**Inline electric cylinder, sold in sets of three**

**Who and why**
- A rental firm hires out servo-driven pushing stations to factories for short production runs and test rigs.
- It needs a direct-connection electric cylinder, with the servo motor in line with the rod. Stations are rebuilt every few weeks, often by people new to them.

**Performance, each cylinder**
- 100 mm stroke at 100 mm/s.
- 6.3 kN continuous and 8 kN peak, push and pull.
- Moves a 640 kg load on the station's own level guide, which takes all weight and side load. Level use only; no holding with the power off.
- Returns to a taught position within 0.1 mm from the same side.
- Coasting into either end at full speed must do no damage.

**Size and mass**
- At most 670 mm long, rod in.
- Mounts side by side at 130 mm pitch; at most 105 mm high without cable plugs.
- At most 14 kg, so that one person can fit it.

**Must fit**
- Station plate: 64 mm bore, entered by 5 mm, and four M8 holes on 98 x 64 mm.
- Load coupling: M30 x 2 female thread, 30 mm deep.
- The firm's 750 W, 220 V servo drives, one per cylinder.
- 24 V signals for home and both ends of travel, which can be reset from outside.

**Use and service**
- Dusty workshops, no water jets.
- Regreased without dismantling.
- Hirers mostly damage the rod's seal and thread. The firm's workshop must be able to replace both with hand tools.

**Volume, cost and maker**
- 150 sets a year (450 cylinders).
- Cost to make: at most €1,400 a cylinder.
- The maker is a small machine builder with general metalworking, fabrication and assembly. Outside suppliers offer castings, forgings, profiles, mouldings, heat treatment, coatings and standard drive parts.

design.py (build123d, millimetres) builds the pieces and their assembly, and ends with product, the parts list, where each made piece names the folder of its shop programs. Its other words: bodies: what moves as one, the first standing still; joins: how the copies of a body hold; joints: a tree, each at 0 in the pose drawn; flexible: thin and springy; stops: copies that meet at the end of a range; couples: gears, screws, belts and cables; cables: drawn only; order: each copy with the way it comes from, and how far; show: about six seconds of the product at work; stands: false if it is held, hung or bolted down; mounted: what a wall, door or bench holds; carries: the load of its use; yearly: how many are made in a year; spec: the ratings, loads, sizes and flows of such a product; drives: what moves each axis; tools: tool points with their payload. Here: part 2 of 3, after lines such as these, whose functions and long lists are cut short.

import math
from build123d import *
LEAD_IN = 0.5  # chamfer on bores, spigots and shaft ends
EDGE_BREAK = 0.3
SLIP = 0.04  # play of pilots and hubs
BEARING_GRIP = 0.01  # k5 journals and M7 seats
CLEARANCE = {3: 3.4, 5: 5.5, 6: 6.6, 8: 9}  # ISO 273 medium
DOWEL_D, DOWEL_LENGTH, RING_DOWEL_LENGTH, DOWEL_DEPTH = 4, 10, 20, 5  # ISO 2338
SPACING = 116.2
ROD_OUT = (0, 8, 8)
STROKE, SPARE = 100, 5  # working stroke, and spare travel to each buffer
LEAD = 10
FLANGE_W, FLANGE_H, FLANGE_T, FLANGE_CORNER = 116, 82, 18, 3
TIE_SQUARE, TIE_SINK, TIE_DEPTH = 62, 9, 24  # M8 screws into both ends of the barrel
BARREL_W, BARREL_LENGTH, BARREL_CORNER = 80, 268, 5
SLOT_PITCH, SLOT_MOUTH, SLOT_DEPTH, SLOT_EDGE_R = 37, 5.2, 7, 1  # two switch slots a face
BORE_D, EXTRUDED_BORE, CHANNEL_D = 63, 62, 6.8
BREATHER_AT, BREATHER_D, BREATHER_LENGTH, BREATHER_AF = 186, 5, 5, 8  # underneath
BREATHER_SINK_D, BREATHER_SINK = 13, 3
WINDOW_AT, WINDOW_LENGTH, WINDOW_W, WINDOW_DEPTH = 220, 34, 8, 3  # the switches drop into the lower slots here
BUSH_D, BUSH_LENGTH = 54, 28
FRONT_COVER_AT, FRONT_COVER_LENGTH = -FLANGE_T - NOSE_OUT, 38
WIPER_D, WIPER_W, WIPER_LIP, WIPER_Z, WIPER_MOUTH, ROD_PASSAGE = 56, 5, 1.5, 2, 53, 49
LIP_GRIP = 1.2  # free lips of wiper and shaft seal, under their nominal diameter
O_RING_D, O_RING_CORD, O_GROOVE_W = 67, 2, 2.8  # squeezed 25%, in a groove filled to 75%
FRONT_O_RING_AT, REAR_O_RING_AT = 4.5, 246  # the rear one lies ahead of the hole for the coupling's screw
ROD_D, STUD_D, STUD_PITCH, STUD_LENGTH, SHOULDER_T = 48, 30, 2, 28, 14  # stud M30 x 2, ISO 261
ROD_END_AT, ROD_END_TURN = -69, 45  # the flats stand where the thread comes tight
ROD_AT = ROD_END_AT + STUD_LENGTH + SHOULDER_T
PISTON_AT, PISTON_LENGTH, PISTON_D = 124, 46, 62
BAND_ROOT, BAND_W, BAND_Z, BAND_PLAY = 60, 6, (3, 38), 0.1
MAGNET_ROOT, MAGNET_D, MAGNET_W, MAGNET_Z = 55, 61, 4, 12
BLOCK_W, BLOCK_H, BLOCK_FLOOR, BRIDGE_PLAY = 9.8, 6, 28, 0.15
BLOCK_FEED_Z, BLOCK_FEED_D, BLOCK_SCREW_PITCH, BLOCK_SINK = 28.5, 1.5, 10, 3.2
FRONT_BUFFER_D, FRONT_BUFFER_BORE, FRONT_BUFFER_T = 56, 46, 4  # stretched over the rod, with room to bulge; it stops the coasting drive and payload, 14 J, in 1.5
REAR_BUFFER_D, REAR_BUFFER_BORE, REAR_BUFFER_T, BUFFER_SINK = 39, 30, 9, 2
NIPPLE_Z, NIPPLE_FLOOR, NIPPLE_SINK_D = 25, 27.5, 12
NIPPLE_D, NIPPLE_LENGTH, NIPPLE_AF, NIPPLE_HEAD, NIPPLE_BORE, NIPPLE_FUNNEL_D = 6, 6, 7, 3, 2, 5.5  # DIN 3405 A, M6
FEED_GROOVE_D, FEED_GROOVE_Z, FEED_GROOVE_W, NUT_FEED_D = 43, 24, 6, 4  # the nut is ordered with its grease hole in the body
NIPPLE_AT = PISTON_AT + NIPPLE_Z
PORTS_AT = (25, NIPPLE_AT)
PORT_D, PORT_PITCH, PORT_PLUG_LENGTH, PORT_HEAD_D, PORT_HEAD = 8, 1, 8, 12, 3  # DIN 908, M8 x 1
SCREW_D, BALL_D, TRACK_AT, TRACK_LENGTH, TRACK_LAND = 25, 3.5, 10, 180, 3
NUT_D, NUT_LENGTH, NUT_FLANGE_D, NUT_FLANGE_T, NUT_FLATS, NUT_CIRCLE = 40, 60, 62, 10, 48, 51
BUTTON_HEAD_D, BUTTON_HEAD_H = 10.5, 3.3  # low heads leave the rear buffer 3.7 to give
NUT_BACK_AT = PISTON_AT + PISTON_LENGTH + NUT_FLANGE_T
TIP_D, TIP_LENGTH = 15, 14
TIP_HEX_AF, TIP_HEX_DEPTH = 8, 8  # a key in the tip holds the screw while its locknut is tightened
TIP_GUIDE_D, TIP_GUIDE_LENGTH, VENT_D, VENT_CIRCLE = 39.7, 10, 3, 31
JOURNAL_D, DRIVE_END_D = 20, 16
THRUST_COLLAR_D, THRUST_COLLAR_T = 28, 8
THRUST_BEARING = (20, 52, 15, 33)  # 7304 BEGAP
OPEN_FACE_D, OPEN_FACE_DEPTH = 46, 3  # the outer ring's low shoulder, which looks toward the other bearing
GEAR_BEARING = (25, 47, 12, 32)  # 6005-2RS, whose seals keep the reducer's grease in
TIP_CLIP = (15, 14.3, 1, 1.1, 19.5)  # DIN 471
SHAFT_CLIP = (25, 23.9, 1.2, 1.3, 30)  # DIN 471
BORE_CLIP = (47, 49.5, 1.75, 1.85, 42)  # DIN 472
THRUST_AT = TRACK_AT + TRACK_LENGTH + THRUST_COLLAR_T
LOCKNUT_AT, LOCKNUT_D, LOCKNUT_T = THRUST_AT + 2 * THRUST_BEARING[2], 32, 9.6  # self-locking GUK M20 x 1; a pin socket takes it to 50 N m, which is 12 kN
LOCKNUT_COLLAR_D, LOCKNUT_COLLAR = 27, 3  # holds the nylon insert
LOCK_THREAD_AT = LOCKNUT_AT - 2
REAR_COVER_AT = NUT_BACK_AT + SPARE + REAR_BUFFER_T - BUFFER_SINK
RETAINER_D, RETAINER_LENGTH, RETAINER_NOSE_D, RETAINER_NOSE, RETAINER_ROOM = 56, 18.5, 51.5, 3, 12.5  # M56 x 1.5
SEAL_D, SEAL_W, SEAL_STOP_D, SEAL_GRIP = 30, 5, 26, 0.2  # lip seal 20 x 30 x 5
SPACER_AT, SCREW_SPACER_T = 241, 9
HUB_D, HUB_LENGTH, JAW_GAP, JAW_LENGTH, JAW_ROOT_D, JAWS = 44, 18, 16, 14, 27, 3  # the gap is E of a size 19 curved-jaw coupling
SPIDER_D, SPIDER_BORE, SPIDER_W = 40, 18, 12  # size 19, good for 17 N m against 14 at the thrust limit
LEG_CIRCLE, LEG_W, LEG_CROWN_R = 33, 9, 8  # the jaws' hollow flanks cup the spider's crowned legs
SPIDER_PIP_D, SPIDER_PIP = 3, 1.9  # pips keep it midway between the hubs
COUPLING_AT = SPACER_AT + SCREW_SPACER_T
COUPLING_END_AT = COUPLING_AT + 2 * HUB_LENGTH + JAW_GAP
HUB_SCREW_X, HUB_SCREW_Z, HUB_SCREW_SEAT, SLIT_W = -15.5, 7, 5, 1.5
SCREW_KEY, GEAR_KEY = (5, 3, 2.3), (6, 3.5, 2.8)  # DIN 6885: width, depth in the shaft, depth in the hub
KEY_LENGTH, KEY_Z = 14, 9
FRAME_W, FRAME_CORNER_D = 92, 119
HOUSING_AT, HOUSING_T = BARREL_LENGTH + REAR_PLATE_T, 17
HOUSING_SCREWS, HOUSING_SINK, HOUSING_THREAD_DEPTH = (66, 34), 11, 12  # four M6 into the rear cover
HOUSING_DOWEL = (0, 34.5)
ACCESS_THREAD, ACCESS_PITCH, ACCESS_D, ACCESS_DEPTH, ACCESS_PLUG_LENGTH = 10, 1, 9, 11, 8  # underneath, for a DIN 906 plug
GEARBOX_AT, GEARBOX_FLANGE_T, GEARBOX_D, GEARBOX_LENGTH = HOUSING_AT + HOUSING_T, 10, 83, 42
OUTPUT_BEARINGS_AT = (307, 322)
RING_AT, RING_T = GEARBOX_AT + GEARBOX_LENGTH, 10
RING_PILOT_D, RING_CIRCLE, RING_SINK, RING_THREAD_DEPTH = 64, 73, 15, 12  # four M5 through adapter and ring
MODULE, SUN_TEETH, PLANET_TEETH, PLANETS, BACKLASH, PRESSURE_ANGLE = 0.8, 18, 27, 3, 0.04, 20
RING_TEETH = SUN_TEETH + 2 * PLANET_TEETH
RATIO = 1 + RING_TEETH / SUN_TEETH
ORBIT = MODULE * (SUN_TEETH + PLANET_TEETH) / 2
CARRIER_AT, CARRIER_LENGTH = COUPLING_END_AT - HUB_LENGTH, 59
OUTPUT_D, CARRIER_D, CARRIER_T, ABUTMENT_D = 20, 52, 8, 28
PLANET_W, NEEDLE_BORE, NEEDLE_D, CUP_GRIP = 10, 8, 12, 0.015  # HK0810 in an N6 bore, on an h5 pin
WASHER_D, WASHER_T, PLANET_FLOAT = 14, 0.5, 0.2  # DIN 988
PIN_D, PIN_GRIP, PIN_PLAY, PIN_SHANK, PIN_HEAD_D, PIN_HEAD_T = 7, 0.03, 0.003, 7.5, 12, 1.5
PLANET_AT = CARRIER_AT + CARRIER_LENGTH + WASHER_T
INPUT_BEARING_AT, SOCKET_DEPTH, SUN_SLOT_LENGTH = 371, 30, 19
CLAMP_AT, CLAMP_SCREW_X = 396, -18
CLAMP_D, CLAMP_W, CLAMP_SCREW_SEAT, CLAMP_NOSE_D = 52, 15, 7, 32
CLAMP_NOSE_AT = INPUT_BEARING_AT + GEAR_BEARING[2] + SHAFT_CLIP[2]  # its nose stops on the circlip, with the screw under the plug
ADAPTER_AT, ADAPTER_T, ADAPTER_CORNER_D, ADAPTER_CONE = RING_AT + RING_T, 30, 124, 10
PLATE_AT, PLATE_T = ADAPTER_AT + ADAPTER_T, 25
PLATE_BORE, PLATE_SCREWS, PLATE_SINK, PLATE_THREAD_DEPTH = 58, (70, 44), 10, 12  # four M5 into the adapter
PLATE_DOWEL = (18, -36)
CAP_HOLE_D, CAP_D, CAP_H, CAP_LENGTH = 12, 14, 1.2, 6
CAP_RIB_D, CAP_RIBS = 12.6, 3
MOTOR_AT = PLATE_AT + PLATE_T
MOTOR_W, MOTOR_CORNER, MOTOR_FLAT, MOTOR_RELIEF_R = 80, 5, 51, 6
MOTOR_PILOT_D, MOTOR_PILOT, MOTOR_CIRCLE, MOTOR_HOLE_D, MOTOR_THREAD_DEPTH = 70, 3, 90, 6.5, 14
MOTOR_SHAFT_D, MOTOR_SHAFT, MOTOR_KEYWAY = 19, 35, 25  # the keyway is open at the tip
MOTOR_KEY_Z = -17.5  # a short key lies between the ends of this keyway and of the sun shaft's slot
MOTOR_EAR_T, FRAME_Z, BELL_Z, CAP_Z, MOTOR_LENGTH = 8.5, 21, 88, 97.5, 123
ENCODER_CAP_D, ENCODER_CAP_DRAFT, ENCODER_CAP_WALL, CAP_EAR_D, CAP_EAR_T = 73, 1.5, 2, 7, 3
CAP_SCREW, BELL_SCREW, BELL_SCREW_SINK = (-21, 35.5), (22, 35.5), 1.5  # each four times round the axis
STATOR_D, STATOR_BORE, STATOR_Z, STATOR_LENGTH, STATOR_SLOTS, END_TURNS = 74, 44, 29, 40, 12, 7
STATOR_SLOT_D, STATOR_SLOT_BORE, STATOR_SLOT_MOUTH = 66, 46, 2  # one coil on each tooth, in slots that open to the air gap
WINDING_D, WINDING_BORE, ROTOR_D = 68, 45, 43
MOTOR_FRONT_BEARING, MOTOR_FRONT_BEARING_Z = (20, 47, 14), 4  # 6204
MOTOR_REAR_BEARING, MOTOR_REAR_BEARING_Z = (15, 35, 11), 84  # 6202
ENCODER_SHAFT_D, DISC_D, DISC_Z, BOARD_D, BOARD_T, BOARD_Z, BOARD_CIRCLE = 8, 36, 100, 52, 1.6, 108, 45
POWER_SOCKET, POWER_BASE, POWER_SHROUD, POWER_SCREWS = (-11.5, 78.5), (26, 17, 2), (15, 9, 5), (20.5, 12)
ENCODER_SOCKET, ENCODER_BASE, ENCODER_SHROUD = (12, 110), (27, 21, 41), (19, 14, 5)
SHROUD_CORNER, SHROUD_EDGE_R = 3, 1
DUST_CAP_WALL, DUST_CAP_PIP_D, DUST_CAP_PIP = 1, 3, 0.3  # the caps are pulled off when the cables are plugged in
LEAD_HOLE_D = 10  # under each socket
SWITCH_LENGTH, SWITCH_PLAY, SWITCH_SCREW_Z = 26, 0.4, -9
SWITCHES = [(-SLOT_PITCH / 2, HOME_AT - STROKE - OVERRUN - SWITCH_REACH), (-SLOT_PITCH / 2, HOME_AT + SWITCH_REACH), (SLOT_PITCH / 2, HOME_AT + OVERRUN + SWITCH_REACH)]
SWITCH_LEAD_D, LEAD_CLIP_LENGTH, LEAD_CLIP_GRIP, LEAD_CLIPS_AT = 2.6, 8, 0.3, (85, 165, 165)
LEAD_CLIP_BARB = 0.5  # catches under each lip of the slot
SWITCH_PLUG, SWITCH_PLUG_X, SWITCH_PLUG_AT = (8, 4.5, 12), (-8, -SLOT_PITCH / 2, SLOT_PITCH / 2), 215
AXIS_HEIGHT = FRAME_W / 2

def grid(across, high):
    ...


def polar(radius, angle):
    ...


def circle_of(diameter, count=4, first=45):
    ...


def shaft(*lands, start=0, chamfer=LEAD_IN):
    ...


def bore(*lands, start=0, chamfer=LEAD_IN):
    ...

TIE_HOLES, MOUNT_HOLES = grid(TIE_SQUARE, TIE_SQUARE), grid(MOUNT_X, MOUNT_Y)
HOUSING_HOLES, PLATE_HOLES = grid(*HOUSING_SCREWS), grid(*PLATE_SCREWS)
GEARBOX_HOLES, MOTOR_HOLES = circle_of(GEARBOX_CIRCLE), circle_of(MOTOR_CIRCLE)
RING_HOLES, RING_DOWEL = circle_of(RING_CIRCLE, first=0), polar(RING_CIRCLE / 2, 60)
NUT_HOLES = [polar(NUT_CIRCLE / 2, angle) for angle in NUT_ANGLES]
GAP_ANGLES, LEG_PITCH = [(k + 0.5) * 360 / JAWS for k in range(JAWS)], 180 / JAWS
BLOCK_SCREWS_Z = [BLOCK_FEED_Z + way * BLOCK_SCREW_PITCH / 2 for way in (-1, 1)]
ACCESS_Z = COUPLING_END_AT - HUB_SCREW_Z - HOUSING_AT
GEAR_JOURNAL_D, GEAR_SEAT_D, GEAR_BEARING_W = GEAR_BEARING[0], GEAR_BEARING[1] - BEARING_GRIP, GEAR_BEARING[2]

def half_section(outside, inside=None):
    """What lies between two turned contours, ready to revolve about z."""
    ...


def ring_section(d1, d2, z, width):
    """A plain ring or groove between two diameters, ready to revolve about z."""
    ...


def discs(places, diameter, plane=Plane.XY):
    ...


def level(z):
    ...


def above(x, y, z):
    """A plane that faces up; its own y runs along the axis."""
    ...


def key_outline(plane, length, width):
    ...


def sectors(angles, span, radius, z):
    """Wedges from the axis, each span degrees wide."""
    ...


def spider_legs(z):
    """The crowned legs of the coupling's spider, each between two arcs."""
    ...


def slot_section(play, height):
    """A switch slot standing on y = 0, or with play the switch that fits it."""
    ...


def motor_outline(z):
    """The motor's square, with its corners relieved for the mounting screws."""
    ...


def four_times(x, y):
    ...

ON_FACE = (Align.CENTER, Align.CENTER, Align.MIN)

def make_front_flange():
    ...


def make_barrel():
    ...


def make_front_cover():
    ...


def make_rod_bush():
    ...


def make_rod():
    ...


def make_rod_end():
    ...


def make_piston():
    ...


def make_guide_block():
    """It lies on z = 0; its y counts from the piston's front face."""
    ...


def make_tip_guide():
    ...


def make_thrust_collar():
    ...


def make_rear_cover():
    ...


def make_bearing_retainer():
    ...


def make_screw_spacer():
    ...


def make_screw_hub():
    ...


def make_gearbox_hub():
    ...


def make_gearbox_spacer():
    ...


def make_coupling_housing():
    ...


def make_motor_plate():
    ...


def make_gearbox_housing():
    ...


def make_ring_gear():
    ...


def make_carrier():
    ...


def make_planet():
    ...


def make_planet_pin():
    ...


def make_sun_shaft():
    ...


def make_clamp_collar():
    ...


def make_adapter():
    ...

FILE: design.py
# ---- Bought: the ball screw
def make_ball_screw():
    """Its z = 0 is the front end of the ball track, where the groove runs out."""
    spacer_z, hub_z = SPACER_AT - TRACK_AT, COUPLING_AT - TRACK_AT
    with BuildPart() as turn:
        with BuildLine() as path:
            Helix(LEAD, LEAD, SCREW_D / 2)
        with BuildSketch(Plane.XZ):
            with Locations((SCREW_D / 2 + 0.3, 0)):
                Circle(BALL_D / 2)
        sweep(path=path.line, is_frenet=True)
    with BuildPart() as screw:
        revolve(half_section(shaft((TIP_D - SLIP, 0), (SCREW_D, TRACK_LENGTH, EDGE_BREAK), (JOURNAL_D + BEARING_GRIP, LOCK_THREAD_AT - TRACK_AT, 0),
                                   (JOURNAL_D, spacer_z), (DRIVE_END_D - SLIP / 2, hub_z + HUB_LENGTH), start=-TIP_LENGTH)), Axis.Z)
        revolve(ring_section(SCREW_D, TIP_CLIP[1], -TIP_GUIDE_LENGTH - TIP_CLIP[3], TIP_CLIP[3]), Axis.Z, mode=Mode.SUBTRACT)
        extrude(key_outline(above(0, DRIVE_END_D / 2 - SCREW_KEY[1], hub_z + KEY_Z), KEY_LENGTH, SCREW_KEY[0]), SCREW_KEY[0], mode=Mode.SUBTRACT)
        with BuildSketch(level(-TIP_LENGTH)):
            RegularPolygon(TIP_HEX_AF / 2, 6, major_radius=False)
        extrude(amount=TIP_HEX_DEPTH, mode=Mode.SUBTRACT)
        with Locations(*[(0, 0, k * LEAD - TRACK_LAND) for k in range(TRACK_LENGTH // LEAD)]):
            add(turn.part, rotation=(0, 0, 45), mode=Mode.SUBTRACT)
    return screw.part


def make_ball_nut():
    # Drawn without its balls, returns and wipers
    with BuildPart() as nut:
        revolve(half_section(shaft((NUT_D - SLIP, NUT_LENGTH - NUT_FLANGE_T), (NUT_FLANGE_D, NUT_LENGTH)), bore((SCREW_D + 0.1, NUT_LENGTH))), Axis.Z)
        Box(NUT_FLATS, NUT_FLANGE_D + 1, NUT_LENGTH, align=ON_FACE, mode=Mode.INTERSECT)
        extrude(discs(NUT_HOLES, CLEARANCE[6], level(NUT_LENGTH)), -NUT_FLANGE_T, mode=Mode.SUBTRACT)
        extrude(discs([(0, 0)], NUT_FEED_D, above(0, 0, NIPPLE_AT - NUT_BACK_AT + NUT_LENGTH)), -NUT_D, mode=Mode.SUBTRACT)
    return nut.part


# ---- Bought: the servo motor. Its parts share z = 0 on the mounting face.
def make_motor_flange():
    _, seat_d, seat_w = MOTOR_FRONT_BEARING
    with BuildPart() as flange:
        with BuildSketch():
            RectangleRounded(MOTOR_W, MOTOR_W, MOTOR_CORNER)
        extrude(amount=MOTOR_EAR_T)
        extrude(motor_outline(MOTOR_EAR_T), FRAME_Z - MOTOR_EAR_T)
        revolve(half_section(shaft((MOTOR_PILOT_D - SLIP, 1), start=-MOTOR_PILOT)), Axis.Z)
        revolve(half_section(bore((MOTOR_SHAFT_D + 2, MOTOR_FRONT_BEARING_Z), (seat_d, FRAME_Z), start=-MOTOR_PILOT)), Axis.Z, mode=Mode.SUBTRACT)
        extrude(discs(MOTOR_HOLES, MOTOR_HOLE_D), MOTOR_EAR_T, mode=Mode.SUBTRACT)
    return flange.part


def make_motor_frame():
    with BuildPart() as frame:
        extrude(motor_outline(FRAME_Z), BELL_Z - FRAME_Z)
        Cylinder(STATOR_D / 2, BELL_Z, align=ON_FACE, mode=Mode.SUBTRACT)
        top = above(POWER_SOCKET[0], MOTOR_W / 2, POWER_SOCKET[1])
        extrude(discs([(0, 0)], LEAD_HOLE_D, top), -MOTOR_W / 4, mode=Mode.SUBTRACT)
        extrude(discs(grid(*POWER_SCREWS), 2, top), -2.5, mode=Mode.SUBTRACT)
        extrude(discs(four_times(*BELL_SCREW), 3, level(BELL_Z)), -9, mode=Mode.SUBTRACT)
    return frame.part


def coil_sides():
    """The copper that fills the stator's slots."""
    wedges = sectors([k * 360 / STATOR_SLOTS for k in range(STATOR_SLOTS)], 200 / STATOR_SLOTS, STATOR_D, 0)
    with BuildSketch(level(STATOR_Z)) as sides:
        Circle(STATOR_SLOT_D / 2)
        Circle(STATOR_SLOT_BORE / 2, mode=Mode.SUBTRACT)
        add(wedges, mode=Mode.INTERSECT)
    return sides.sketch


def make_motor_stator():
    # A stack of insulated 0.35 laminations of electrical steel, drawn as one body
    with BuildPart() as stator:
        revolve(ring_section(STATOR_BORE, STATOR_D, STATOR_Z, STATOR_LENGTH), Axis.Z)
        extrude(coil_sides(), STATOR_LENGTH, mode=Mode.SUBTRACT)
        with BuildSketch(level(STATOR_Z)):
            with PolarLocations((STATOR_BORE + STATOR_SLOT_BORE) / 4, STATOR_SLOTS):
                Rectangle(STATOR_SLOT_BORE - STATOR_BORE, STATOR_SLOT_MOUTH)
        extrude(amount=STATOR_LENGTH, mode=Mode.SUBTRACT)
    return stator.part


def make_motor_winding():
    with BuildPart() as winding:
        extrude(coil_sides(), STATOR_LENGTH)
        for z in (STATOR_Z - END_TURNS, STATOR_Z + STATOR_LENGTH):
            revolve(ring_section(WINDING_BORE, WINDING_D, z, END_TURNS), Axis.Z)
    return winding.part


def make_motor_rotor():
    # Shaft, core and ten surface magnets, 3 thick, are drawn as one body
    front_d, _, front_w = MOTOR_FRONT_BEARING
    rear_d, _, rear_w = MOTOR_REAR_BEARING
    with BuildPart() as rotor:
        revolve(half_section(shaft((MOTOR_SHAFT_D - SLIP / 2, 0), (front_d - SLIP, MOTOR_FRONT_BEARING_Z + front_w), (front_d + 5, STATOR_Z),
                                   (ROTOR_D, STATOR_Z + STATOR_LENGTH), (rear_d + 5, MOTOR_REAR_BEARING_Z), (rear_d - SLIP, DISC_Z),
                                   (ENCODER_SHAFT_D, BOARD_Z - 2), start=-MOTOR_SHAFT)), Axis.Z)
        extrude(key_outline(above(0, MOTOR_SHAFT_D / 2 - GEAR_KEY[1], -MOTOR_SHAFT), 2 * MOTOR_KEYWAY, GEAR_KEY[0]), GEAR_KEY[0], mode=Mode.SUBTRACT)
    return rotor.part


def make_motor_end_bell():
    shaft_d, seat_d, seat_w = MOTOR_REAR_BEARING
    with BuildPart() as bell:
        extrude(motor_outline(BELL_Z), CAP_Z - BELL_Z)
        chamfer(bell.edges().filter_by(Axis.Z, reverse=True), LEAD_IN)
        extrude(discs([(0, 0)], seat_d + 7, level(MOTOR_REAR_BEARING_Z)), seat_w)
        extrude(discs([(0, 0)], seat_d, level(MOTOR_REAR_BEARING_Z)), seat_w, mode=Mode.SUBTRACT)
        Cylinder(shaft_d / 2 + 1, CAP_Z, align=ON_FACE, mode=Mode.SUBTRACT)
        extrude(discs(circle_of(BOARD_CIRCLE, 3, 30), 5, level(CAP_Z)), BOARD_Z - CAP_Z)
        extrude(discs(four_times(*CAP_SCREW), 3, level(CAP_Z)), -6, mode=Mode.SUBTRACT)
        with Locations(*[(x, y, CAP_Z) for x, y in four_times(*BELL_SCREW)]):
            CounterBoreHole(CLEARANCE[3] / 2, 2.8, BELL_SCREW_SINK)
    return bell.part


def make_encoder_cap():
    x, z = ENCODER_SOCKET
    width, length, top = ENCODER_BASE
    with BuildPart() as cap:
        revolve(half_section([(ENCODER_CAP_D, CAP_Z), (ENCODER_CAP_D - ENCODER_CAP_DRAFT, MOTOR_LENGTH)]), Axis.Z)
        fillet(cap.edges().sort_by(Axis.Z)[-1], 1)
        with BuildSketch(level(CAP_Z)):
            for ear_x, ear_y in four_times(*CAP_SCREW):
                SlotCenterPoint((0.9 * ear_x, 0.9 * ear_y), (ear_x, ear_y), CAP_EAR_D)
        extrude(amount=CAP_EAR_T)
        with BuildSketch(above(x, top, z)):
            RectangleRounded(width, length, 3)
        extrude(amount=-top / 2)
        extrude(discs([(0, 0)], ENCODER_CAP_D - ENCODER_CAP_DRAFT - 2 * ENCODER_CAP_WALL, level(CAP_Z)), MOTOR_LENGTH - CAP_Z - ENCODER_CAP_WALL, mode=Mode.SUBTRACT)
        extrude(discs([(0, 0)], LEAD_HOLE_D, above(x, top, z)), -top / 2, mode=Mode.SUBTRACT)
        extrude(discs(four_times(*CAP_SCREW), CLEARANCE[3], level(CAP_Z)), CAP_EAR_T, mode=Mode.SUBTRACT)
    return cap.part


def make_encoder_disc():
    with BuildPart() as disc:
        revolve(ring_section(ENCODER_SHAFT_D, 2 * ENCODER_SHAFT_D, DISC_Z, 4), Axis.Z)
        revolve(ring_section(ENCODER_SHAFT_D, DISC_D, DISC_Z + 4, 1), Axis.Z)
    return disc.part


def make_encoder_board():
    with BuildPart() as board:
        extrude(discs([(0, 0)], BOARD_D, level(BOARD_Z)), BOARD_T)
        with Locations((0, -DISC_D / 2 + 4, BOARD_Z - 2)):
            Box(8, 6, 2, align=ON_FACE)  # optical read head
        with Locations((0, 0, BOARD_Z + BOARD_T)):
            Box(10, 10, 1.4, align=ON_FACE)  # position processor
            with Locations((-14, 6)):
                Box(4, 5, 1.6, align=ON_FACE)  # RS-485 driver
            with Locations((ENCODER_SOCKET[0], 14)):
                Box(11, 6, 4.5, align=ON_FACE)  # header of the socket's lead
    return board.part


def socket_shroud(size, floor, columns, rows, pin_d):
    """A keyed shroud round its pins, standing on z = 0."""
    width, length, height = size
    with BuildPart() as shroud:
        with BuildSketch():
            RectangleRounded(width, length, SHROUD_CORNER)
        extrude(amount=floor + height)
        fillet(shroud.edges().group_by(Axis.Z)[-1], SHROUD_EDGE_R)
        with BuildSketch(level(floor + 2)):
            RectangleRounded(width - 4, length - 4, 1.2)
            with Locations((width / 6, length / 2 - 2)):
                Rectangle(1.5, 2, mode=Mode.SUBTRACT)
        extrude(amount=height, mode=Mode.SUBTRACT)
        with GridLocations(2.8, 2.8, columns, rows):
            Cylinder(pin_d / 2, floor + height - 1, align=ON_FACE)
    return shroud.part


def make_power_socket():
    width, length, thickness = POWER_BASE
    shroud = socket_shroud(POWER_SHROUD, thickness, 4, 1, 1.4)
    with BuildPart() as socket:
        with BuildSketch():
            RectangleRounded(width, length, 2)
        extrude(amount=thickness)
        add(shroud)
        extrude(discs(grid(*POWER_SCREWS), 2.2), thickness, mode=Mode.SUBTRACT)
    return socket.part


def make_encoder_socket():
    return socket_shroud(ENCODER_SHROUD, 0, 3, 3, 0.9)


def dust_cap(size):
    """A soft cap over a socket's shroud, standing on z = 0."""
    width, length, height = size
    with BuildPart() as cap:
        with BuildSketch():
            RectangleRounded(width + 2 * DUST_CAP_WALL, length + 2 * DUST_CAP_WALL, SHROUD_CORNER + DUST_CAP_WALL)
        extrude(amount=height + DUST_CAP_WALL)
        fillet(cap.edges().group_by(Axis.Z)[-1], SHROUD_EDGE_R + DUST_CAP_WALL)
        with BuildSketch():
            RectangleRounded(width, length, SHROUD_CORNER)
        extrude(amount=height, mode=Mode.SUBTRACT)
        extrude(discs([(0, 0)], DUST_CAP_PIP_D, level(height + DUST_CAP_WALL)), DUST_CAP_PIP)
    return cap.part


# ---- Bought: standard parts
def plain_ring(inside, outside, width):
    with BuildPart() as ring:
        revolve(ring_section(inside, outside, 0, width), Axis.Z)
    return ring.part


def inner_ring(size):
    inside, _, width, outside = size
    with BuildPart() as ring:
        revolve(half_section(shaft((outside, width, 0)), bore((inside, width, EDGE_BREAK))), Axis.Z)
    return ring.part


def outer_ring(size):
    # It also fills the room of balls, cage and seals
    _, outside, width, inner = size
    with BuildPart() as ring:
        revolve(half_section(shaft((outside, width, EDGE_BREAK)), bore((inner + 0.6, width, 0))), Axis.Z)
    return ring.part


def make_screw_bearing_outer():
    blank, width = outer_ring(THRUST_BEARING), THRUST_BEARING[2]
    with BuildPart() as ring:
        add(blank)
        extrude(discs([(0, 0)], OPEN_FACE_D, level(width)), -OPEN_FACE_DEPTH, mode=Mode.SUBTRACT)
    return ring.part


def cap_screw(d, length):
    """ISO 4762."""
    head_d, key = {3: (5.5, 2.5), 5: (8.5, 4), 6: (10, 5), 8: (13, 6)}[d]
    with BuildPart() as screw:
        Cylinder(head_d / 2, d, align=ON_FACE)
        chamfer(screw.edges().sort_by(Axis.Z)[-1], d / 10)
        extrude(discs([(0, 0)], d), -length)
        chamfer(screw.edges().sort_by(Axis.Z)[0], min(0.12 * d, 0.6))
        with BuildSketch(level(d)):
            RegularPolygon(key / 2, 6, major_radius=False)
        extrude(amount=-0.55 * d, mode=Mode.SUBTRACT)
    return screw.part


def make_nut_screw():
    """ISO 7380 M6 x 20."""
    with BuildPart() as screw:
        with BuildSketch(Plane.XZ):
            with BuildLine():
                rim, crown = (BUTTON_HEAD_D / 2, 0.5), (2.4, BUTTON_HEAD_H)
                Polyline(crown, (0, BUTTON_HEAD_H), (0, 0), (BUTTON_HEAD_D / 2, 0), rim)
                RadiusArc(rim, crown, -BUTTON_HEAD_D / 2)
            make_face()
        revolve(axis=Axis.Z)
        extrude(discs([(0, 0)], 6), -20)
        chamfer(screw.edges().sort_by(Axis.Z)[0], 0.6)
        with BuildSketch(level(BUTTON_HEAD_H)):
            RegularPolygon(2, 6, major_radius=False)
        extrude(amount=-2, mode=Mode.SUBTRACT)
    return screw.part


def make_breather():
    with BuildPart() as breather:
        with BuildSketch():
            RegularPolygon(BREATHER_AF / 2, 6, major_radius=False)
        extrude(amount=BREATHER_SINK)
        revolve(ring_section(VENT_D, BREATHER_D, -BREATHER_LENGTH, BREATHER_LENGTH), Axis.Z)
        Cylinder(VENT_D / 2, BREATHER_SINK - 1, align=ON_FACE, mode=Mode.SUBTRACT)  # the air leaves through the porous head
    return breather.part


def make_grease_nipple():
    # Drawn without its check ball
    with BuildPart() as nipple:
        with BuildSketch():
            RegularPolygon(NIPPLE_AF / 2, 6, major_radius=False)
        extrude(amount=NIPPLE_HEAD)
        extrude(discs([(0, 0)], NIPPLE_D), -NIPPLE_LENGTH)
        revolve(half_section([(NIPPLE_BORE, -NIPPLE_LENGTH), (NIPPLE_BORE, NIPPLE_HEAD / 2), (NIPPLE_FUNNEL_D, NIPPLE_HEAD)]), Axis.Z, mode=Mode.SUBTRACT)
    return nipple.part


def make_grease_port_screw():
    with BuildPart() as screw:
        revolve(half_section(shaft((PORT_D, 0), (PORT_HEAD_D, PORT_HEAD, EDGE_BREAK), start=-PORT_PLUG_LENGTH)), Axis.Z)
        with BuildSketch(level(PORT_HEAD)):
            RegularPolygon(PORT_D / 4, 6, major_radius=False)
        extrude(amount=-PORT_D / 2, mode=Mode.SUBTRACT)
    return screw.part


def pan_screw(d, length):
    """A small cross-recessed screw of the motor."""
    with BuildPart() as screw:
        Cylinder(0.75 * d, 0.8 * d, align=ON_FACE)
        fillet(screw.edges().sort_by(Axis.Z)[-1], 0.35 * d)
        extrude(discs([(0, 0)], d), -length)
        with BuildSketch(level(0.8 * d)):
            Rectangle(0.9 * d, 0.2 * d)
            Rectangle(0.2 * d, 0.9 * d)
        extrude(amount=-0.5 * d, mode=Mode.SUBTRACT)
    return screw.part


def set_screw(d, length):
    """ISO 4026."""
    with BuildPart() as screw:
        extrude(discs([(0, 0)], d), -length)
        chamfer(screw.edges().sort_by(Axis.Z)[0], min(0.12 * d, 0.6))
        with BuildSketch():
            RegularPolygon(d / 4, 6, major_radius=False)
        extrude(amount=-0.4 * length, mode=Mode.SUBTRACT)
    return screw.part


def dowel(length):
    with BuildPart() as pin:
        revolve(half_section(shaft((DOWEL_D, length, 0.4))), Axis.Z)
    return pin.part


def parallel_key(size):
    """DIN 6885 A, lying on y = 0."""
    with BuildPart() as key:
        extrude(key_outline(above(0, 0, 0), KEY_LENGTH, size[0]), size[0])
    return key.part


def circlip(size):
    seat, groove, thickness, _, edge = size
    with BuildPart() as clip:
        revolve(ring_section(groove, edge, 0, thickness), Axis.Z)
        extrude(sectors([90], 16, seat, 0), thickness, mode=Mode.SUBTRACT)
        extrude(discs([polar((seat + edge) / 4, 90 + side * 18) for side in (-1, 1)], 1.2), thickness, mode=Mode.SUBTRACT)
    return clip.part


def make_locknut():
    with BuildPart() as nut:
        revolve(half_section(shaft((LOCKNUT_D, LOCKNUT_T - LOCKNUT_COLLAR, 1), (LOCKNUT_COLLAR_D, LOCKNUT_T, 1)), bore((JOURNAL_D, LOCKNUT_T, 0))), Axis.Z)
        with PolarLocations(LOCKNUT_D / 2, 4):
            Box(4, 4, LOCKNUT_T, align=ON_FACE, mode=Mode.SUBTRACT)
    return nut.part


def make_wear_band():
    with BuildPart() as band:
        revolve(ring_section(BAND_ROOT, BORE_D - BAND_PLAY, 0, BAND_W), Axis.Z)
        extrude(sectors([90], 3, BORE_D, 0), BAND_W, mode=Mode.SUBTRACT)
    return band.part


def make_o_ring():
    with BuildPart() as ring:
        Torus((O_RING_D + O_RING_CORD) / 2, O_RING_CORD / 2)
    return ring.part


def make_wiper():
    lip = ROD_D - LIP_GRIP
    with BuildPart() as wiper:
        revolve(half_section([(ROD_D + 1, -WIPER_LIP), (ROD_D + 4, 0), (WIPER_D, 0), (WIPER_D + 2 * SEAL_GRIP, WIPER_W)],
                             [(lip, -WIPER_LIP), (ROD_PASSAGE, 0.5), (ROD_PASSAGE, WIPER_W / 2), (lip, WIPER_W)]), Axis.Z)
        revolve(ring_section(ROD_D + 2.5, WIPER_D - 2.5, WIPER_W / 2, WIPER_W / 2), Axis.Z, mode=Mode.SUBTRACT)
    return wiper.part


def make_lip_seal():
    with BuildPart() as seal:
        revolve(half_section(shaft((SEAL_D + SEAL_GRIP, SEAL_W, EDGE_BREAK)), [(JOURNAL_D + 1.5, 0), (JOURNAL_D - LIP_GRIP, 1.2), (JOURNAL_D + 2, SEAL_W)]), Axis.Z)
        revolve(ring_section(JOURNAL_D + 3.5, SEAL_STOP_D + 1, 0, SEAL_W - 1.5), Axis.Z, mode=Mode.SUBTRACT)
    return seal.part


def make_spider():
    legs, pips = spider_legs(0), circle_of(LEG_CIRCLE, 2 * JAWS, LEG_PITCH / 2)
    with BuildPart() as spider:
        with BuildSketch():
            Circle(SPIDER_D / 2)
            add(legs, mode=Mode.INTERSECT)
            Circle(JAW_ROOT_D / 2 - 0.5)
            Circle(SPIDER_BORE / 2, mode=Mode.SUBTRACT)
        extrude(amount=SPIDER_W)
        extrude(discs(pips, SPIDER_PIP_D, level(-SPIDER_PIP)), SPIDER_W + 2 * SPIDER_PIP)
    return spider.part


def make_adapter_plug():
    stem_d, pitch = 2 * CAP_HOLE_D - CAP_RIB_D, CAP_LENGTH / (CAP_RIBS + 1)
    ribs = [(d, (k + rise) * pitch - CAP_LENGTH) for k in range(CAP_RIBS) for d, rise in ((stem_d, 0), (CAP_RIB_D, 0.7), (CAP_RIB_D, 1))]
    with BuildPart() as plug:
        with BuildSketch(Plane.XZ):
            Ellipse(CAP_D / 2, CAP_H)
            Rectangle(CAP_D, CAP_D, align=Align.MIN, mode=Mode.INTERSECT)
        revolve(axis=Axis.Z)
        revolve(half_section([*ribs, (stem_d, -pitch), (stem_d, 0)], [(stem_d - 3, -CAP_LENGTH), (stem_d - 3, 0)]), Axis.Z)
    return plug.part


def make_switch():
    """It lies along z, with y = 0 on the floor of its slot."""
    with BuildPart() as switch:
        extrude(slot_section(SWITCH_PLAY, SLOT_DEPTH - SWITCH_PLAY), SWITCH_LENGTH / 2, both=True)
        extrude(discs([(0, 0)], 3, above(0, 0, SWITCH_SCREW_Z)), SLOT_DEPTH, mode=Mode.SUBTRACT)
    return switch.part


def make_lead_clip():
    """A barbed plug for the slot, slit underneath, that grips a switch's lead."""
    with BuildPart() as clip:
        extrude(slot_section(-LEAD_CLIP_GRIP, SLOT_DEPTH - SWITCH_PLAY), LEAD_CLIP_LENGTH)
        Box(SLOT_MOUTH + 2 * LEAD_CLIP_BARB, 2 * SLOT_DEPTH, LEAD_CLIP_LENGTH, align=ON_FACE, mode=Mode.INTERSECT)
        extrude(discs([(0, SLOT_DEPTH / 2)], SWITCH_LEAD_D), LEAD_CLIP_LENGTH, mode=Mode.SUBTRACT)
        Box(1, SLOT_DEPTH, LEAD_CLIP_LENGTH, align=ON_FACE, mode=Mode.SUBTRACT)
    return clip.part


def make_switch_plug():
    width, height, length = SWITCH_PLUG
    with BuildPart() as plug:
        Box(width, height, length, align=ON_FACE)
        with Locations((0, height / 2, length / 2)):
            Box(2, 1.2, length / 2, align=ON_FACE)  # polarising rib
        extrude(discs([(-2, 0), (0, 0), (2, 0)], 1, level(length)), -length / 2, mode=Mode.SUBTRACT)
    return plug.part


# ---- Placing
CYLINDERS = [Pos(k * SPACING, 0, AXIS_HEIGHT) * Rot(90, 0, 0) for k in (-1, 0, 1)]
RODS = [cylinder * Pos(0, 0, -out) for cylinder, out in zip(CYLINDERS, ROD_OUT)]
FORWARD, UPWARD, DOWNWARD = Rot(0, 180, 0), Rot(-90, 0, 0), Rot(90, 0, 0)  # where a piece's own z points
HALF_TURN = Rot(0, 0, 180)


def at(station, places=((0, 0),), turned=Rot(0, 0, 0)):
    return [Pos(x, y, station) * turned for x, y in places]


def fitted(piece, places, frames=CYLINDERS):
    """The piece at each of these places in each of the three cylinders."""
    return [frame * place * piece for frame in frames for place in places]


if __name__ == "__main__":
    screw_hub, gearbox_hub = Pos(0, 0, COUPLING_AT) * HALF_TURN, Pos(0, 0, COUPLING_END_AT) * HALF_TURN * FORWARD
    hub_screw = Pos(HUB_SCREW_X, HUB_SCREW_SEAT, HUB_SCREW_Z) * UPWARD
    key_right, key_left = Rot(0, 0, -90), Rot(0, 0, 90)
    blocks = [side * Pos(0, BLOCK_FLOOR, PISTON_AT) * UPWARD * HALF_TURN for side in (key_right, key_left)]
    block_screws = [block * Pos(0, y, BLOCK_H - BLOCK_SINK) for block in blocks for y in BLOCK_SCREWS_Z]
    planets = [key_right * Rot(0, 0, k * 360 / PLANETS) * Pos(ORBIT, 0, PLANET_AT) for k in range(PLANETS)]
    gear_bearings = [Pos(0, 0, station) for station in (*OUTPUT_BEARINGS_AT, INPUT_BEARING_AT)]
    between_bearings = OUTPUT_BEARINGS_AT[0] + GEAR_BEARING_W
    thrust_bearings = at(THRUST_AT) + at(LOCKNUT_AT, turned=FORWARD)
    gear_keys = [key_right * Pos(0, OUTPUT_D / 2 - GEAR_KEY[1], COUPLING_END_AT - KEY_Z),
                 Pos(0, MOTOR_SHAFT_D / 2 - GEAR_KEY[1], MOTOR_AT + MOTOR_KEY_Z)]
    motor = at(MOTOR_AT)
    power_socket = Pos(POWER_SOCKET[0], MOTOR_W / 2, MOTOR_AT + POWER_SOCKET[1]) * UPWARD
    encoder_socket = Pos(ENCODER_SOCKET[0], ENCODER_BASE[2], MOTOR_AT + ENCODER_SOCKET[1]) * UPWARD
    switches = [Pos(x, SLOT_DEPTH - BARREL_W / 2, station) * HALF_TURN for x, station in SWITCHES]
    lead_clips = [Pos(x, SLOT_DEPTH - BARREL_W / 2, station) * HALF_TURN for (x, _), station in zip(SWITCHES, LEAD_CLIPS_AT)]

    assembly = Compound(children=[
        *fitted(make_barrel(), at(0)),  # Barrel
        *fitted(make_front_flange(), at(-FLANGE_T)),  # Front flange
        *fitted(make_front_cover(), at(FRONT_COVER_AT)),  # Front cover
        *fitted(make_rod_bush(), at(FRONT_COVER_AT + FRONT_COVER_LENGTH - BUSH_LENGTH)),  # Rod bush
        *fitted(make_wiper(), at(FRONT_COVER_AT + WIPER_Z)),  # Wiper
        *fitted(make_o_ring(), at(FRONT_O_RING_AT) + at(REAR_O_RING_AT)),  # O-ring
        *fitted(cap_screw(8, 30), at(TIE_SINK - FLANGE_T, TIE_HOLES, FORWARD) + at(HOUSING_AT - TIE_SINK, TIE_HOLES)),  # Cover screw
        *fitted(make_breather(), at(BREATHER_AT, [(0, BREATHER_SINK - BARREL_W / 2)], DOWNWARD)),  # Breather
        *fitted(make_grease_port_screw(), [Pos(0, -BARREL_W / 2, station) * DOWNWARD for station in PORTS_AT]),  # Grease port screw
        *fitted(make_switch(), switches),  # Magnetic switch
        *fitted(set_screw(3, 5), [switch * Pos(0, 5, SWITCH_SCREW_Z) * UPWARD for switch in switches]),  # Switch screw
        *fitted(make_lead_clip(), lead_clips),  # Lead clip
        *fitted(make_switch_plug(), at(SWITCH_PLUG_AT, [(x, SWITCH_PLUG[1] / 2 - AXIS_HEIGHT) for x in SWITCH_PLUG_X])),  # Switch plug

        *fitted(make_rod_end(), at(ROD_END_AT, turned=Rot(0, 0, ROD_END_TURN)), RODS),  # Rod end
        *fitted(make_rod(), at(ROD_AT), RODS),  # Rod
        *fitted(make_piston(), at(PISTON_AT), RODS),  # Piston
        *fitted(make_wear_band(), [Pos(0, 0, PISTON_AT + z) for z in BAND_Z], RODS),  # Wear band
        *fitted(plain_ring(MAGNET_ROOT, MAGNET_D, MAGNET_W), at(PISTON_AT + MAGNET_Z), RODS),  # Magnet ring
        *fitted(make_guide_block(), blocks, RODS),  # Guide block
        *fitted(cap_screw(3, 8), block_screws, RODS),  # Block screw
        *fitted(make_grease_nipple(), at(NIPPLE_AT, [(0, -NIPPLE_FLOOR)], DOWNWARD), RODS),  # Grease nipple
        *fitted(plain_ring(FRONT_BUFFER_BORE, FRONT_BUFFER_D, FRONT_BUFFER_T), at(PISTON_AT - FRONT_BUFFER_T), RODS),  # Front buffer
        *fitted(make_ball_nut(), at(NUT_BACK_AT - NUT_LENGTH), RODS),  # Ball nut
        *fitted(make_nut_screw(), at(NUT_BACK_AT, NUT_HOLES), RODS),  # Nut screw

        *fitted(make_ball_screw(), at(TRACK_AT, turned=key_left)),  # Ball screw
        *fitted(make_tip_guide(), at(TRACK_AT - TIP_GUIDE_LENGTH)),  # Tip guide
        *fitted(circlip(TIP_CLIP), at(TRACK_AT - TIP_GUIDE_LENGTH - TIP_CLIP[2])),  # Tip circlip
        *fitted(make_thrust_collar(), at(THRUST_AT - THRUST_COLLAR_T)),  # Thrust collar
        *fitted(inner_ring(THRUST_BEARING), thrust_bearings),  # Screw bearing inner
        *fitted(make_screw_bearing_outer(), thrust_bearings),  # Screw bearing outer
        *fitted(make_locknut(), at(LOCKNUT_AT)),  # Locknut
        *fitted(make_rear_cover(), at(REAR_COVER_AT)),  # Rear cover
        *fitted(plain_ring(REAR_BUFFER_BORE, REAR_BUFFER_D, REAR_BUFFER_T), at(NUT_BACK_AT + SPARE)),  # Rear buffer
        *fitted(make_bearing_retainer(), at(LOCKNUT_AT)),  # Bearing retainer
        *fitted(make_lip_seal(), at(LOCKNUT_AT + RETAINER_LENGTH - SEAL_W)),  # Lip seal
        *fitted(make_screw_spacer(), at(SPACER_AT)),  # Screw spacer

        *fitted(parallel_key(SCREW_KEY), [key_left * Pos(0, DRIVE_END_D / 2 - SCREW_KEY[1], COUPLING_AT + KEY_Z)]),  # Screw key
        *fitted(make_screw_hub(), [screw_hub]),  # Screw hub
        *fitted(make_spider(), at(COUPLING_AT + HUB_LENGTH + (JAW_GAP - SPIDER_W) / 2)),  # Spider
        *fitted(make_gearbox_hub(), [gearbox_hub]),  # Gearbox hub
        *fitted(cap_screw(5, 16), [screw_hub * hub_screw, gearbox_hub * hub_screw]),  # Hub screw
        *fitted(make_gearbox_spacer(), at(COUPLING_END_AT)),  # Gearbox spacer
        *fitted(make_coupling_housing(), at(HOUSING_AT)),  # Coupling housing
        *fitted(cap_screw(6, 16), at(GEARBOX_AT - HOUSING_SINK, HOUSING_HOLES)),  # Housing screw
        *fitted(set_screw(ACCESS_THREAD, ACCESS_PLUG_LENGTH), at(HOUSING_AT + ACCESS_Z, [(HUB_SCREW_X, -FRAME_W / 2)], DOWNWARD)),  # Access plug
        *fitted(dowel(DOWEL_LENGTH), at(HOUSING_AT - DOWEL_DEPTH, [HOUSING_DOWEL]) + at(PLATE_AT - DOWEL_DEPTH, [PLATE_DOWEL])),  # Dowel

        *fitted(make_gearbox_housing(), at(GEARBOX_AT)),  # Gearbox housing
        *fitted(cap_screw(6, 25), at(GEARBOX_AT + GEARBOX_FLANGE_T, GEARBOX_HOLES)),  # Gearbox screw
        *fitted(inner_ring(GEAR_BEARING), gear_bearings),  # Gear bearing inner
        *fitted(outer_ring(GEAR_BEARING), gear_bearings),  # Gear bearing outer
        *fitted(plain_ring(GEAR_JOURNAL_D + SLIP, ABUTMENT_D, OUTPUT_BEARINGS_AT[1] - between_bearings), at(between_bearings)),  # Inner ring spacer
        *fitted(make_carrier(), at(CARRIER_AT, turned=key_right)),  # Carrier
        *fitted(parallel_key(GEAR_KEY), gear_keys),  # Shaft key
        *fitted(circlip(SHAFT_CLIP), at(OUTPUT_BEARINGS_AT[0] - SHAFT_CLIP[2]) + at(INPUT_BEARING_AT + GEAR_BEARING_W)),  # Shaft circlip
        *fitted(make_planet(), [planet * HALF_TURN for planet in planets]),  # Planet
        *fitted(plain_ring(NEEDLE_BORE, NEEDLE_D, PLANET_W), planets),  # Needle bearing
        *fitted(plain_ring(NEEDLE_BORE + 0.1, WASHER_D, WASHER_T), [planet * Pos(0, 0, z) for z in (-WASHER_T, PLANET_W + PLANET_FLOAT) for planet in planets]),  # Planet washer
        *fitted(make_planet_pin(), [planet * Pos(0, 0, -WASHER_T - PIN_SHANK) for planet in planets]),  # Planet pin
        *fitted(make_ring_gear(), at(RING_AT)),  # Ring gear
        *fitted(dowel(RING_DOWEL_LENGTH), at(RING_AT - DOWEL_DEPTH, [RING_DOWEL])),  # Ring dowel
        *fitted(make_sun_shaft(), at(PLANET_AT)),  # Sun shaft
        *fitted(make_adapter(), at(ADAPTER_AT)),  # Adapter
        *fitted(circlip(BORE_CLIP), at(INPUT_BEARING_AT + GEAR_BEARING_W)),  # Bore circlip
        *fitted(cap_screw(5, 35), at(PLATE_AT - RING_SINK, RING_HOLES)),  # Adapter screw
        *fitted(make_clamp_collar(), at(CLAMP_NOSE_AT)),  # Clamp collar
        *fitted(cap_screw(6, 20), at(CLAMP_AT, [(CLAMP_SCREW_X, CLAMP_SCREW_SEAT)], UPWARD)),  # Clamp screw
        *fitted(make_motor_plate(), at(PLATE_AT)),  # Motor plate
        *fitted(cap_screw(5, 25), at(MOTOR_AT - PLATE_SINK, PLATE_HOLES)),  # Plate screw
        *fitted(make_adapter_plug(), at(CLAMP_AT, [(CLAMP_SCREW_X, FRAME_W / 2)], UPWARD)),  # Adapter plug
        *fitted(cap_screw(6, 20), at(MOTOR_AT + MOTOR_EAR_T, MOTOR_HOLES)),  # Motor screw

        *fitted(make_motor_flange(), motor),  # Motor flange
        *fitted(make_motor_frame(), motor),  # Motor frame
        *fitted(make_motor_stator(), motor),  # Motor stator
        *fitted(make_motor_winding(), motor),  # Motor winding
        *fitted(make_motor_rotor(), motor),  # Motor rotor
        *fitted(plain_ring(*MOTOR_FRONT_BEARING), at(MOTOR_AT + MOTOR_FRONT_BEARING_Z)),  # Motor front bearing
        *fitted(plain_ring(*MOTOR_REAR_BEARING), at(MOTOR_AT + MOTOR_REAR_BEARING_Z)),  # Motor rear bearing
        *fitted(make_motor_end_bell(), motor),  # Motor end bell
        *fitted(pan_screw(3, 16), at(MOTOR_AT + CAP_Z - BELL_SCREW_SINK, four_times(*BELL_SCREW))),  # End bell screw
        *fitted(make_encoder_disc(), motor),  # Encoder disc
        *fitted(make_encoder_board(), motor),  # Encoder board
        *fitted(make_encoder_cap(), motor),  # Encoder cap
        *fitted(pan_screw(3, 8), at(MOTOR_AT + CAP_Z + CAP_EAR_T, four_times(*CAP_SCREW))),  # Encoder cap screw
        *fitted(make_power_socket(), [power_socket]),  # Power socket
        *fitted(pan_screw(2, 4), [power_socket * place for place in at(POWER_BASE[2], grid(*POWER_SCREWS))]),  # Power socket screw
        *fitted(make_encoder_socket(), [encoder_socket]),  # Encoder socket
        *fitted(dust_cap(POWER_SHROUD), [power_socket * Pos(0, 0, POWER_BASE[2])]),  # Power dust cap
        *fitted(dust_cap(ENCODER_SHROUD), [encoder_socket]),  # Encoder dust cap
    ])


# ---- The product
SIDES = ("left", "middle", "right")
FRONT, BACK, UP, DOWN, RIGHT, LEFT = [0, 1, 0], [0, -1, 0], [0, 0, 1], [0, 0, -1], [1, 0, 0], [-1, 0, 0]
MOTOR = "AC servo motor 80 frame 220 V 750 W 2.39 N m 3000 rpm with 17-bit encoder"
BALL_SCREW = "ball screw 25 x 10 C7 with flanged nut and machined ends"
REDUCER = "planetary reducer 90 frame 5:1, sealed and greased for life, short keyed output shaft 20, input clamp 19"
THRUST_BEARING_NAME = "angular contact ball bearing 7304 BEGAP 20 x 52 x 15, matched for a DF pair with light preload"

# Copies in one cylinder, where there are several.
COUNT = {"O-ring": 2, "Cover screw": 8, "Grease port screw": 2, "Magnetic switch": 3, "Switch screw": 3, "Lead clip": 3, "Switch plug": 3, "Wear band": 2,
         "Guide block": 2, "Block screw": 4, "Nut screw": 6, "Screw bearing inner": 2, "Screw bearing outer": 2, "Hub screw": 2, "Housing screw": 4, "Dowel": 2,
         "Gearbox screw": 4, "Gear bearing inner": 3, "Gear bearing outer": 3, "Shaft key": 2, "Shaft circlip": 2, "Planet": 3, "Needle bearing": 3,
         "Planet washer": 6, "Planet pin": 3, "Adapter screw": 4, "Plate screw": 4, "Motor screw": 4, "End bell screw": 4, "Encoder cap screw": 4,
         "Power socket screw": 4}

# The motor's parts: finish and grams, 2.7 kg in all.
MOTOR_PARTS = {"Motor flange": ("#d0d4d5 paint", 250), "Motor frame": ("#33383f paint", 240), "Motor stator": ("steel", 690),
               "Motor winding": ("copper", 420), "Motor rotor": ("steel", 700), "Motor front bearing": ("steel", 106), "Motor rear bearing": ("steel", 45),
               "Motor end bell": ("#3c424a paint", 125), "End bell screw": ("zinc steel", 1.2), "Encoder disc": ("stainless steel", 12),
               "Encoder board": ("#1d6b3a plastic", 10), "Encoder cap": ("#3a4049 plastic", 40), "Encoder cap screw": ("zinc steel", 0.8),
               "Power socket": ("#16191d plastic", 5), "Power socket screw": ("zinc steel", 0.2), "Encoder socket": ("#16191d plastic", 5),
               "Power dust cap": ("#14171b plastic", 0.5), "Encoder dust cap": ("#14171b plastic", 0.7)}

# The reducer's parts: material, finish and grams, 2.2 kg in all. Cup and needles are one ring that turns with the planet
REDUCER_PARTS = {"Gearbox housing": ("aluminium 6061-T6", "#b0b8bc anodised aluminium", 470), "Adapter": ("aluminium 6061-T6", "#1e2026 anodised aluminium", 495),
                 "Ring gear": ("alloy steel 42CrMo4", "#b4bcc0 zinc steel", 330), "Carrier": ("alloy steel 42CrMo4", "steel", 290),
                 "Sun shaft": ("case-hardening steel 16MnCr5", "steel", 90), "Planet": ("case-hardening steel 16MnCr5", "steel", 20),
                 "Planet pin": ("bearing steel 100Cr6", "steel", 8), "Needle bearing": ("bearing steel 100Cr6", "steel", 3), "Planet washer": ("spring steel", "steel", 0.4),
                 "Gear bearing inner": ("bearing steel 100Cr6", "steel", 25), "Gear bearing outer": ("bearing steel 100Cr6", "steel", 55),
                 "Inner ring spacer": ("steel C45", "steel", 3), "Shaft circlip": ("spring steel", "blackened steel", 2), "Bore circlip": ("spring steel", "blackened steel", 6),
                 "Ring dowel": ("steel C45", "steel", 2), "Adapter screw": ("bolt steel 23MnB4", "blackened steel", 7),
                 "Clamp collar": ("steel C45", "blackened steel", 180), "Clamp screw": ("bolt steel 23MnB4", "blackened steel", 7)}


def copies(k, *names):
    """The copies in cylinder k: "Planet" gives all of them, "Planet:2" the second."""
    found = []
    for name in names:
        piece, _, chosen = name.partition(":")
        count = COUNT.get(piece, 1)
        found += [f"{piece}-{k * count + int(n)}" for n in chosen.split(",") if n] or [f"{piece}-{k * count + n + 1}" for n in range(count)]
    return found


def point(k, station, x=0, y=0):
    return [(k - 1) * SPACING + x, -station, AXIS_HEIGHT + y]


def thread(male, d, pitch, start, end):
    return {"male": male, "d": d, "pitch": pitch, "from": [0, 0, start], "to": [0, 0, end]}


def tapped(places, d, pitch, start, end):
    return [{"male": False, "d": d, "pitch": pitch, "from": [x, y, start], "to": [x, y, end]} for x, y in places]


def reducer_part(name):
    material, finish, grams = REDUCER_PARTS[name]
    threads = {"threads": tapped(PLATE_HOLES, 5, 0.8, ADAPTER_T, ADAPTER_T - PLATE_THREAD_DEPTH)} if name == "Adapter" else {}
    return {"bought": REDUCER, "material": material, "finish": finish, "grams": grams, **threads}


def made(name, material, finish, *threads):
    return {name: {"folder": name.lower().replace(" ", "_"), "material": material, "finish": finish, **({"threads": list(threads)} if threads else {})}}


def for_all(listing):
    return [item for k, side in enumerate(SIDES) for item in listing(k, side)]


def travel(k):
    return [-SPARE - ROD_OUT[k], STROKE + SPARE - ROD_OUT[k]]


def bodies(k, side):
    # Screw, coupling and carrier turn as one body; the spider gives a little, and the tip guide is free to turn on the screw
    return [(f"{side} rod", copies(k, "Rod", "Rod end", "Piston", "Wear band", "Magnet ring", "Guide block", "Block screw", "Grease nipple", "Front buffer",
                                   "Ball nut", "Nut screw")),
            (f"{side} screw", copies(k, "Ball screw", "Tip guide", "Tip circlip", "Thrust collar", "Screw bearing inner", "Locknut", "Screw spacer", "Screw key",
                                     "Screw hub", "Spider", "Gearbox hub", "Hub screw", "Gearbox spacer", "Carrier", "Shaft key:1", "Shaft circlip:1",
                                     "Gear bearing inner:1,2", "Inner ring spacer", "Planet washer", "Planet pin")),
            (f"{side} rotor", copies(k, "Motor rotor", "Encoder disc", "Shaft key:2", "Sun shaft", "Gear bearing inner:3", "Shaft circlip:2", "Clamp collar", "Clamp screw")),
            *[(f"{side} planet {n}", copies(k, f"Planet:{n}", f"Needle bearing:{n}")) for n in (1, 2, 3)]]


def joints(k, side):
    def hinge(name, on, where):
        return {"name": name, "type": "hinge", "on": on, "moves": name, "at": where, "axis": FRONT}

    return [{"name": f"{side} stroke", "type": "slide", "on": "frame", "moves": f"{side} rod", "at": point(k, 0), "axis": FRONT, "range": travel(k)},
            hinge(f"{side} screw", "frame", point(k, THRUST_AT + THRUST_BEARING[2])),
            hinge(f"{side} rotor", "frame", point(k, INPUT_BEARING_AT + GEAR_BEARING_W / 2)),
            *[hinge(f"{side} planet {n}", f"{side} screw", point(k, PLANET_AT + PLANET_W / 2, *pin)) for n, pin in enumerate(circle_of(2 * ORBIT, PLANETS, -90), 1)]]


def couples(k, side):
    return [{"follows": f"{side} screw", "drive": f"{side} stroke", "ratio": -360 / LEAD, "between": copies(k, "Ball screw", "Ball nut"), "unit": True},
            *[{"follows": f"{side} planet {n}", "drive": f"{side} screw", "ratio": -RING_TEETH / PLANET_TEETH, "between": copies(k, f"Planet:{n}", "Ring gear"), "planet": True}
              for n in (1, 2, 3)],
            {"follows": f"{side} rotor", "drive": f"{side} screw", "ratio": RATIO, "between": copies(k, "Sun shaft", "Planet:1"), "planet": True}]


def stops(k, side):
    return [{"joint": f"{side} stroke", "at": travel(k)[0], "between": copies(k, "Ball nut", "Rear buffer")},
            {"joint": f"{side} stroke", "at": travel(k)[1], "between": copies(k, "Front buffer", "Front cover")}]


def joins(k, side):
    # Screws, retainer, rod and rod end take threadlocker, which also seals them (not the port screws and the bought units' own screws);
    # the screw spacer's bore takes sealant. Neither is listed
    pressed = [("Rod bush", "Front cover"), ("Lip seal", "Bearing retainer"), ("Front buffer", "Rod"), ("Rear buffer", "Rear cover"),
               ("Adapter plug", "Motor plate"), ("Thrust collar", "Ball screw"), ("Screw bearing inner:1", "Ball screw"), ("Screw bearing inner:2", "Ball screw"),
               # The dowels are m6, each in one H7 hole, and shut in; they are drawn at their nominal size
               ("Dowel:1", "Rear cover"), ("Dowel:2", "Adapter")]
    # The collar squeezes the sun shaft's slotted sleeve onto the motor's shaft: one clamp of three pieces
    clamped = [("Screw hub", "Ball screw"), ("Gearbox hub", "Carrier"), ("Clamp collar", "Sun shaft")]
    return [*[[*copies(k, *pair), "press"] for pair in pressed], *[[*copies(k, *pair), "clamp"] for pair in clamped],
            *[[*copies(k, f"Lead clip:{n}", "Barrel"), "snap"] for n in (1, 2, 3)]]


def order(k, side):
    def first(*names):
        return {"put": copies(k, *names)}

    def put(way, distance, *names):
        return {"put": copies(k, *names), "from": way, "travel": distance}

    def group(name, way, distance, *steps):
        return [{"group": f"{side} {name}", "steps": list(steps)}, {"put": [f"@{side} {name}"], "from": way, "travel": distance}]

    def bearing(distance, n):
        return put(BACK, distance, f"Screw bearing inner:{n}", f"Screw bearing outer:{n}")

    return group(
        "cylinder", UP, 120,
        first("Ball screw", "Ball nut"),
        *group("piston", FRONT, 190, first("Piston"), put(FRONT, 20, "Magnet ring"), put(FRONT, 15, "Wear band:1"), put(BACK, 15, "Wear band:2"),
               put(RIGHT, 15, "Guide block:1"), put(RIGHT, 15, "Block screw:1,2"), put(LEFT, 15, "Guide block:2"), put(LEFT, 15, "Block screw:3,4"),
               put(DOWN, 15, "Grease nipple")),
        put(BACK, 30, "Nut screw"), put(BACK, 85, "Thrust collar"),
        *group("rear cover", BACK, 90, first("Rear cover"), put(FRONT, 15, "Rear buffer"), put(FRONT, 90, "O-ring:2"), put(BACK, 15, "Dowel:1")),
        # The bearings go in with their low shoulders together. The screw's tip is still bare, and takes the key that holds it against the locknut.
        bearing(100, 1), bearing(85, 2), put(BACK, 70, "Locknut"), put(BACK, 55, "Screw spacer"),
        *group("retainer", BACK, 70, first("Bearing retainer"), put(BACK, 10, "Lip seal")),
        {"put": copies(k, "Screw key"), "path": [[-6, 0, 0], [0, -50, 0]]},
        # Each clamp has its screw in before it is covered; only the key goes through an access hole.
        *group("screw hub", BACK, 50, first("Screw hub"), put(DOWN, 35, "Hub screw:1")),
        # Both threads of the rod are tightened at once, between the rod end's flats and those of the ball nut's flange.
        put(FRONT, 25, "Tip guide"), put(FRONT, 10, "Tip circlip"), put(FRONT, 160, "Rod"), put(FRONT, 170, "Front buffer"), put(FRONT, 30, "Rod end"),
        *group("barrel", FRONT, 350, first("Barrel"), put(DOWN, 15, "Breather")),
        put(BACK, 45, "Cover screw:5,6,7,8"),
        # A fitting sleeve takes the wiper over the stud and its flats.
        *group("front cover", FRONT, 95, first("Front cover"), put(BACK, 35, "Rod bush"), put(FRONT, 12, "Wiper"), put(BACK, 20, "O-ring:1")),
        put(FRONT, 85, "Front flange"), put(FRONT, 45, "Cover screw:1,2,3,4"), put(DOWN, 15, "Grease port screw"),
        put(BACK, 20, "Coupling housing"), put(BACK, 35, "Housing screw"), put(BACK, 45, "Spider"),
        *group("reducer", BACK, 45, first(*REDUCER_PARTS), put(FRONT, 30, "Gearbox spacer"), put(RIGHT, 10, "Shaft key:1"), put(FRONT, 30, "Gearbox hub"),
               put(DOWN, 60, "Hub screw:2")),
        # The flange's screws are laid in at the reducer's waist, and driven through the adapter's corners.
        *[{"put": copies(k, f"Gearbox screw:{pair}"), "path": [[0, -25.5, 0], [0, 0, rise]]} for pair, rise in (("1,2", 25), ("3,4", -25))],
        put(DOWN, 15, "Access plug"), put(BACK, 15, "Dowel:2"), put(BACK, 30, "Motor plate"), put(BACK, 40, "Plate screw"),
        *group("motor", BACK, 45, first(*MOTOR_PARTS), put(UP, 10, "Shaft key:2")),
        put(BACK, 130, "Motor screw"), put(UP, 15, "Adapter plug"),
        *[{"put": copies(k, f"Magnetic switch:{n}"), "path": [[0, station - WINDOW_AT, 0], [0, 0, -15]]} for n, (_, station) in enumerate(SWITCHES, 1)],
        # A switch comes with its screw, lead and plug; they are put in one by one here
        put(DOWN, 10, "Switch screw"), put(DOWN, 15, "Lead clip"), put(DOWN, 15, "Switch plug"))


def cables(k, side):
    def cable(d, finish, *way):
        return {"d": d, "finish": finish, "through": [["frame", point(k, station, x, y), heading] for x, y, station, heading in way]}

    x, station = POWER_SOCKET[0], MOTOR_AT + POWER_SOCKET[1]
    end_turns = MOTOR_AT + STATOR_Z + STATOR_LENGTH + END_TURNS
    leads = [cable(1.6, f"{colour} plastic", (x + offset, MOTOR_W / 2, station + 2.5, DOWN), (x + offset, 30, station + 2.5, DOWN), (x + offset, 25, end_turns, FRONT))
             for colour, offset in (("red", -3), ("white", -1), ("black", 1))]
    leads.append(cable(1.6, "green plastic", (x + 3, MOTOR_W / 2, station + 2.5, DOWN), (x + 3, 33, station + 2.5, DOWN), (x + 3, 26, MOTOR_AT + BELL_Z, BACK)))
    x, station = ENCODER_SOCKET[0], MOTOR_AT + BOARD_Z + BOARD_T + 2.4
    leads.append(cable(3, "grey plastic", (x, ENCODER_BASE[2], station, DOWN), (x, 17, station, DOWN)))
    in_slot, on_floor = SLOT_DEPTH / 2 - BARREL_W / 2, SWITCH_PLUG[1] / 2 - AXIS_HEIGHT
    # A switch's three-core lead is 1 m long; it is drawn short
    for (x, station), clip_at, plug_x in zip(SWITCHES, LEAD_CLIPS_AT, SWITCH_PLUG_X):
        leaves = clip_at + LEAD_CLIP_LENGTH + 2
        lands = leaves + 22
        leads.append(cable(SWITCH_LEAD_D, "black rubber", (x, in_slot, station + SWITCH_LENGTH / 2, BACK), (x, in_slot, leaves, BACK), (x, on_floor, lands, BACK),
                           (plug_x, on_floor, (lands + SWITCH_PLUG_AT) / 2, BACK), (plug_x, on_floor, SWITCH_PLUG_AT, BACK)))
    return leads


def rods_to(seconds, *positions):
    return {"move": {f"{side} stroke": position - out for side, position, out in zip(SIDES, positions, ROD_OUT)}, "seconds": seconds}


product = {
    "name": "Inline servo electric cylinder, 80 mm frame, set of three",
    "yearly": 150,  # sets, or 450 cylinders
    "pieces": {
        **made("Barrel", "aluminium 6063-T6", "#505358 anodised aluminium"),
        **made("Front flange", "steel C45", "#1a1c1f blackened steel"),
        **made("Front cover", "aluminium 6061-T6", "black anodised aluminium"),
        **made("Rod bush", "phosphor bronze", "bronze"),
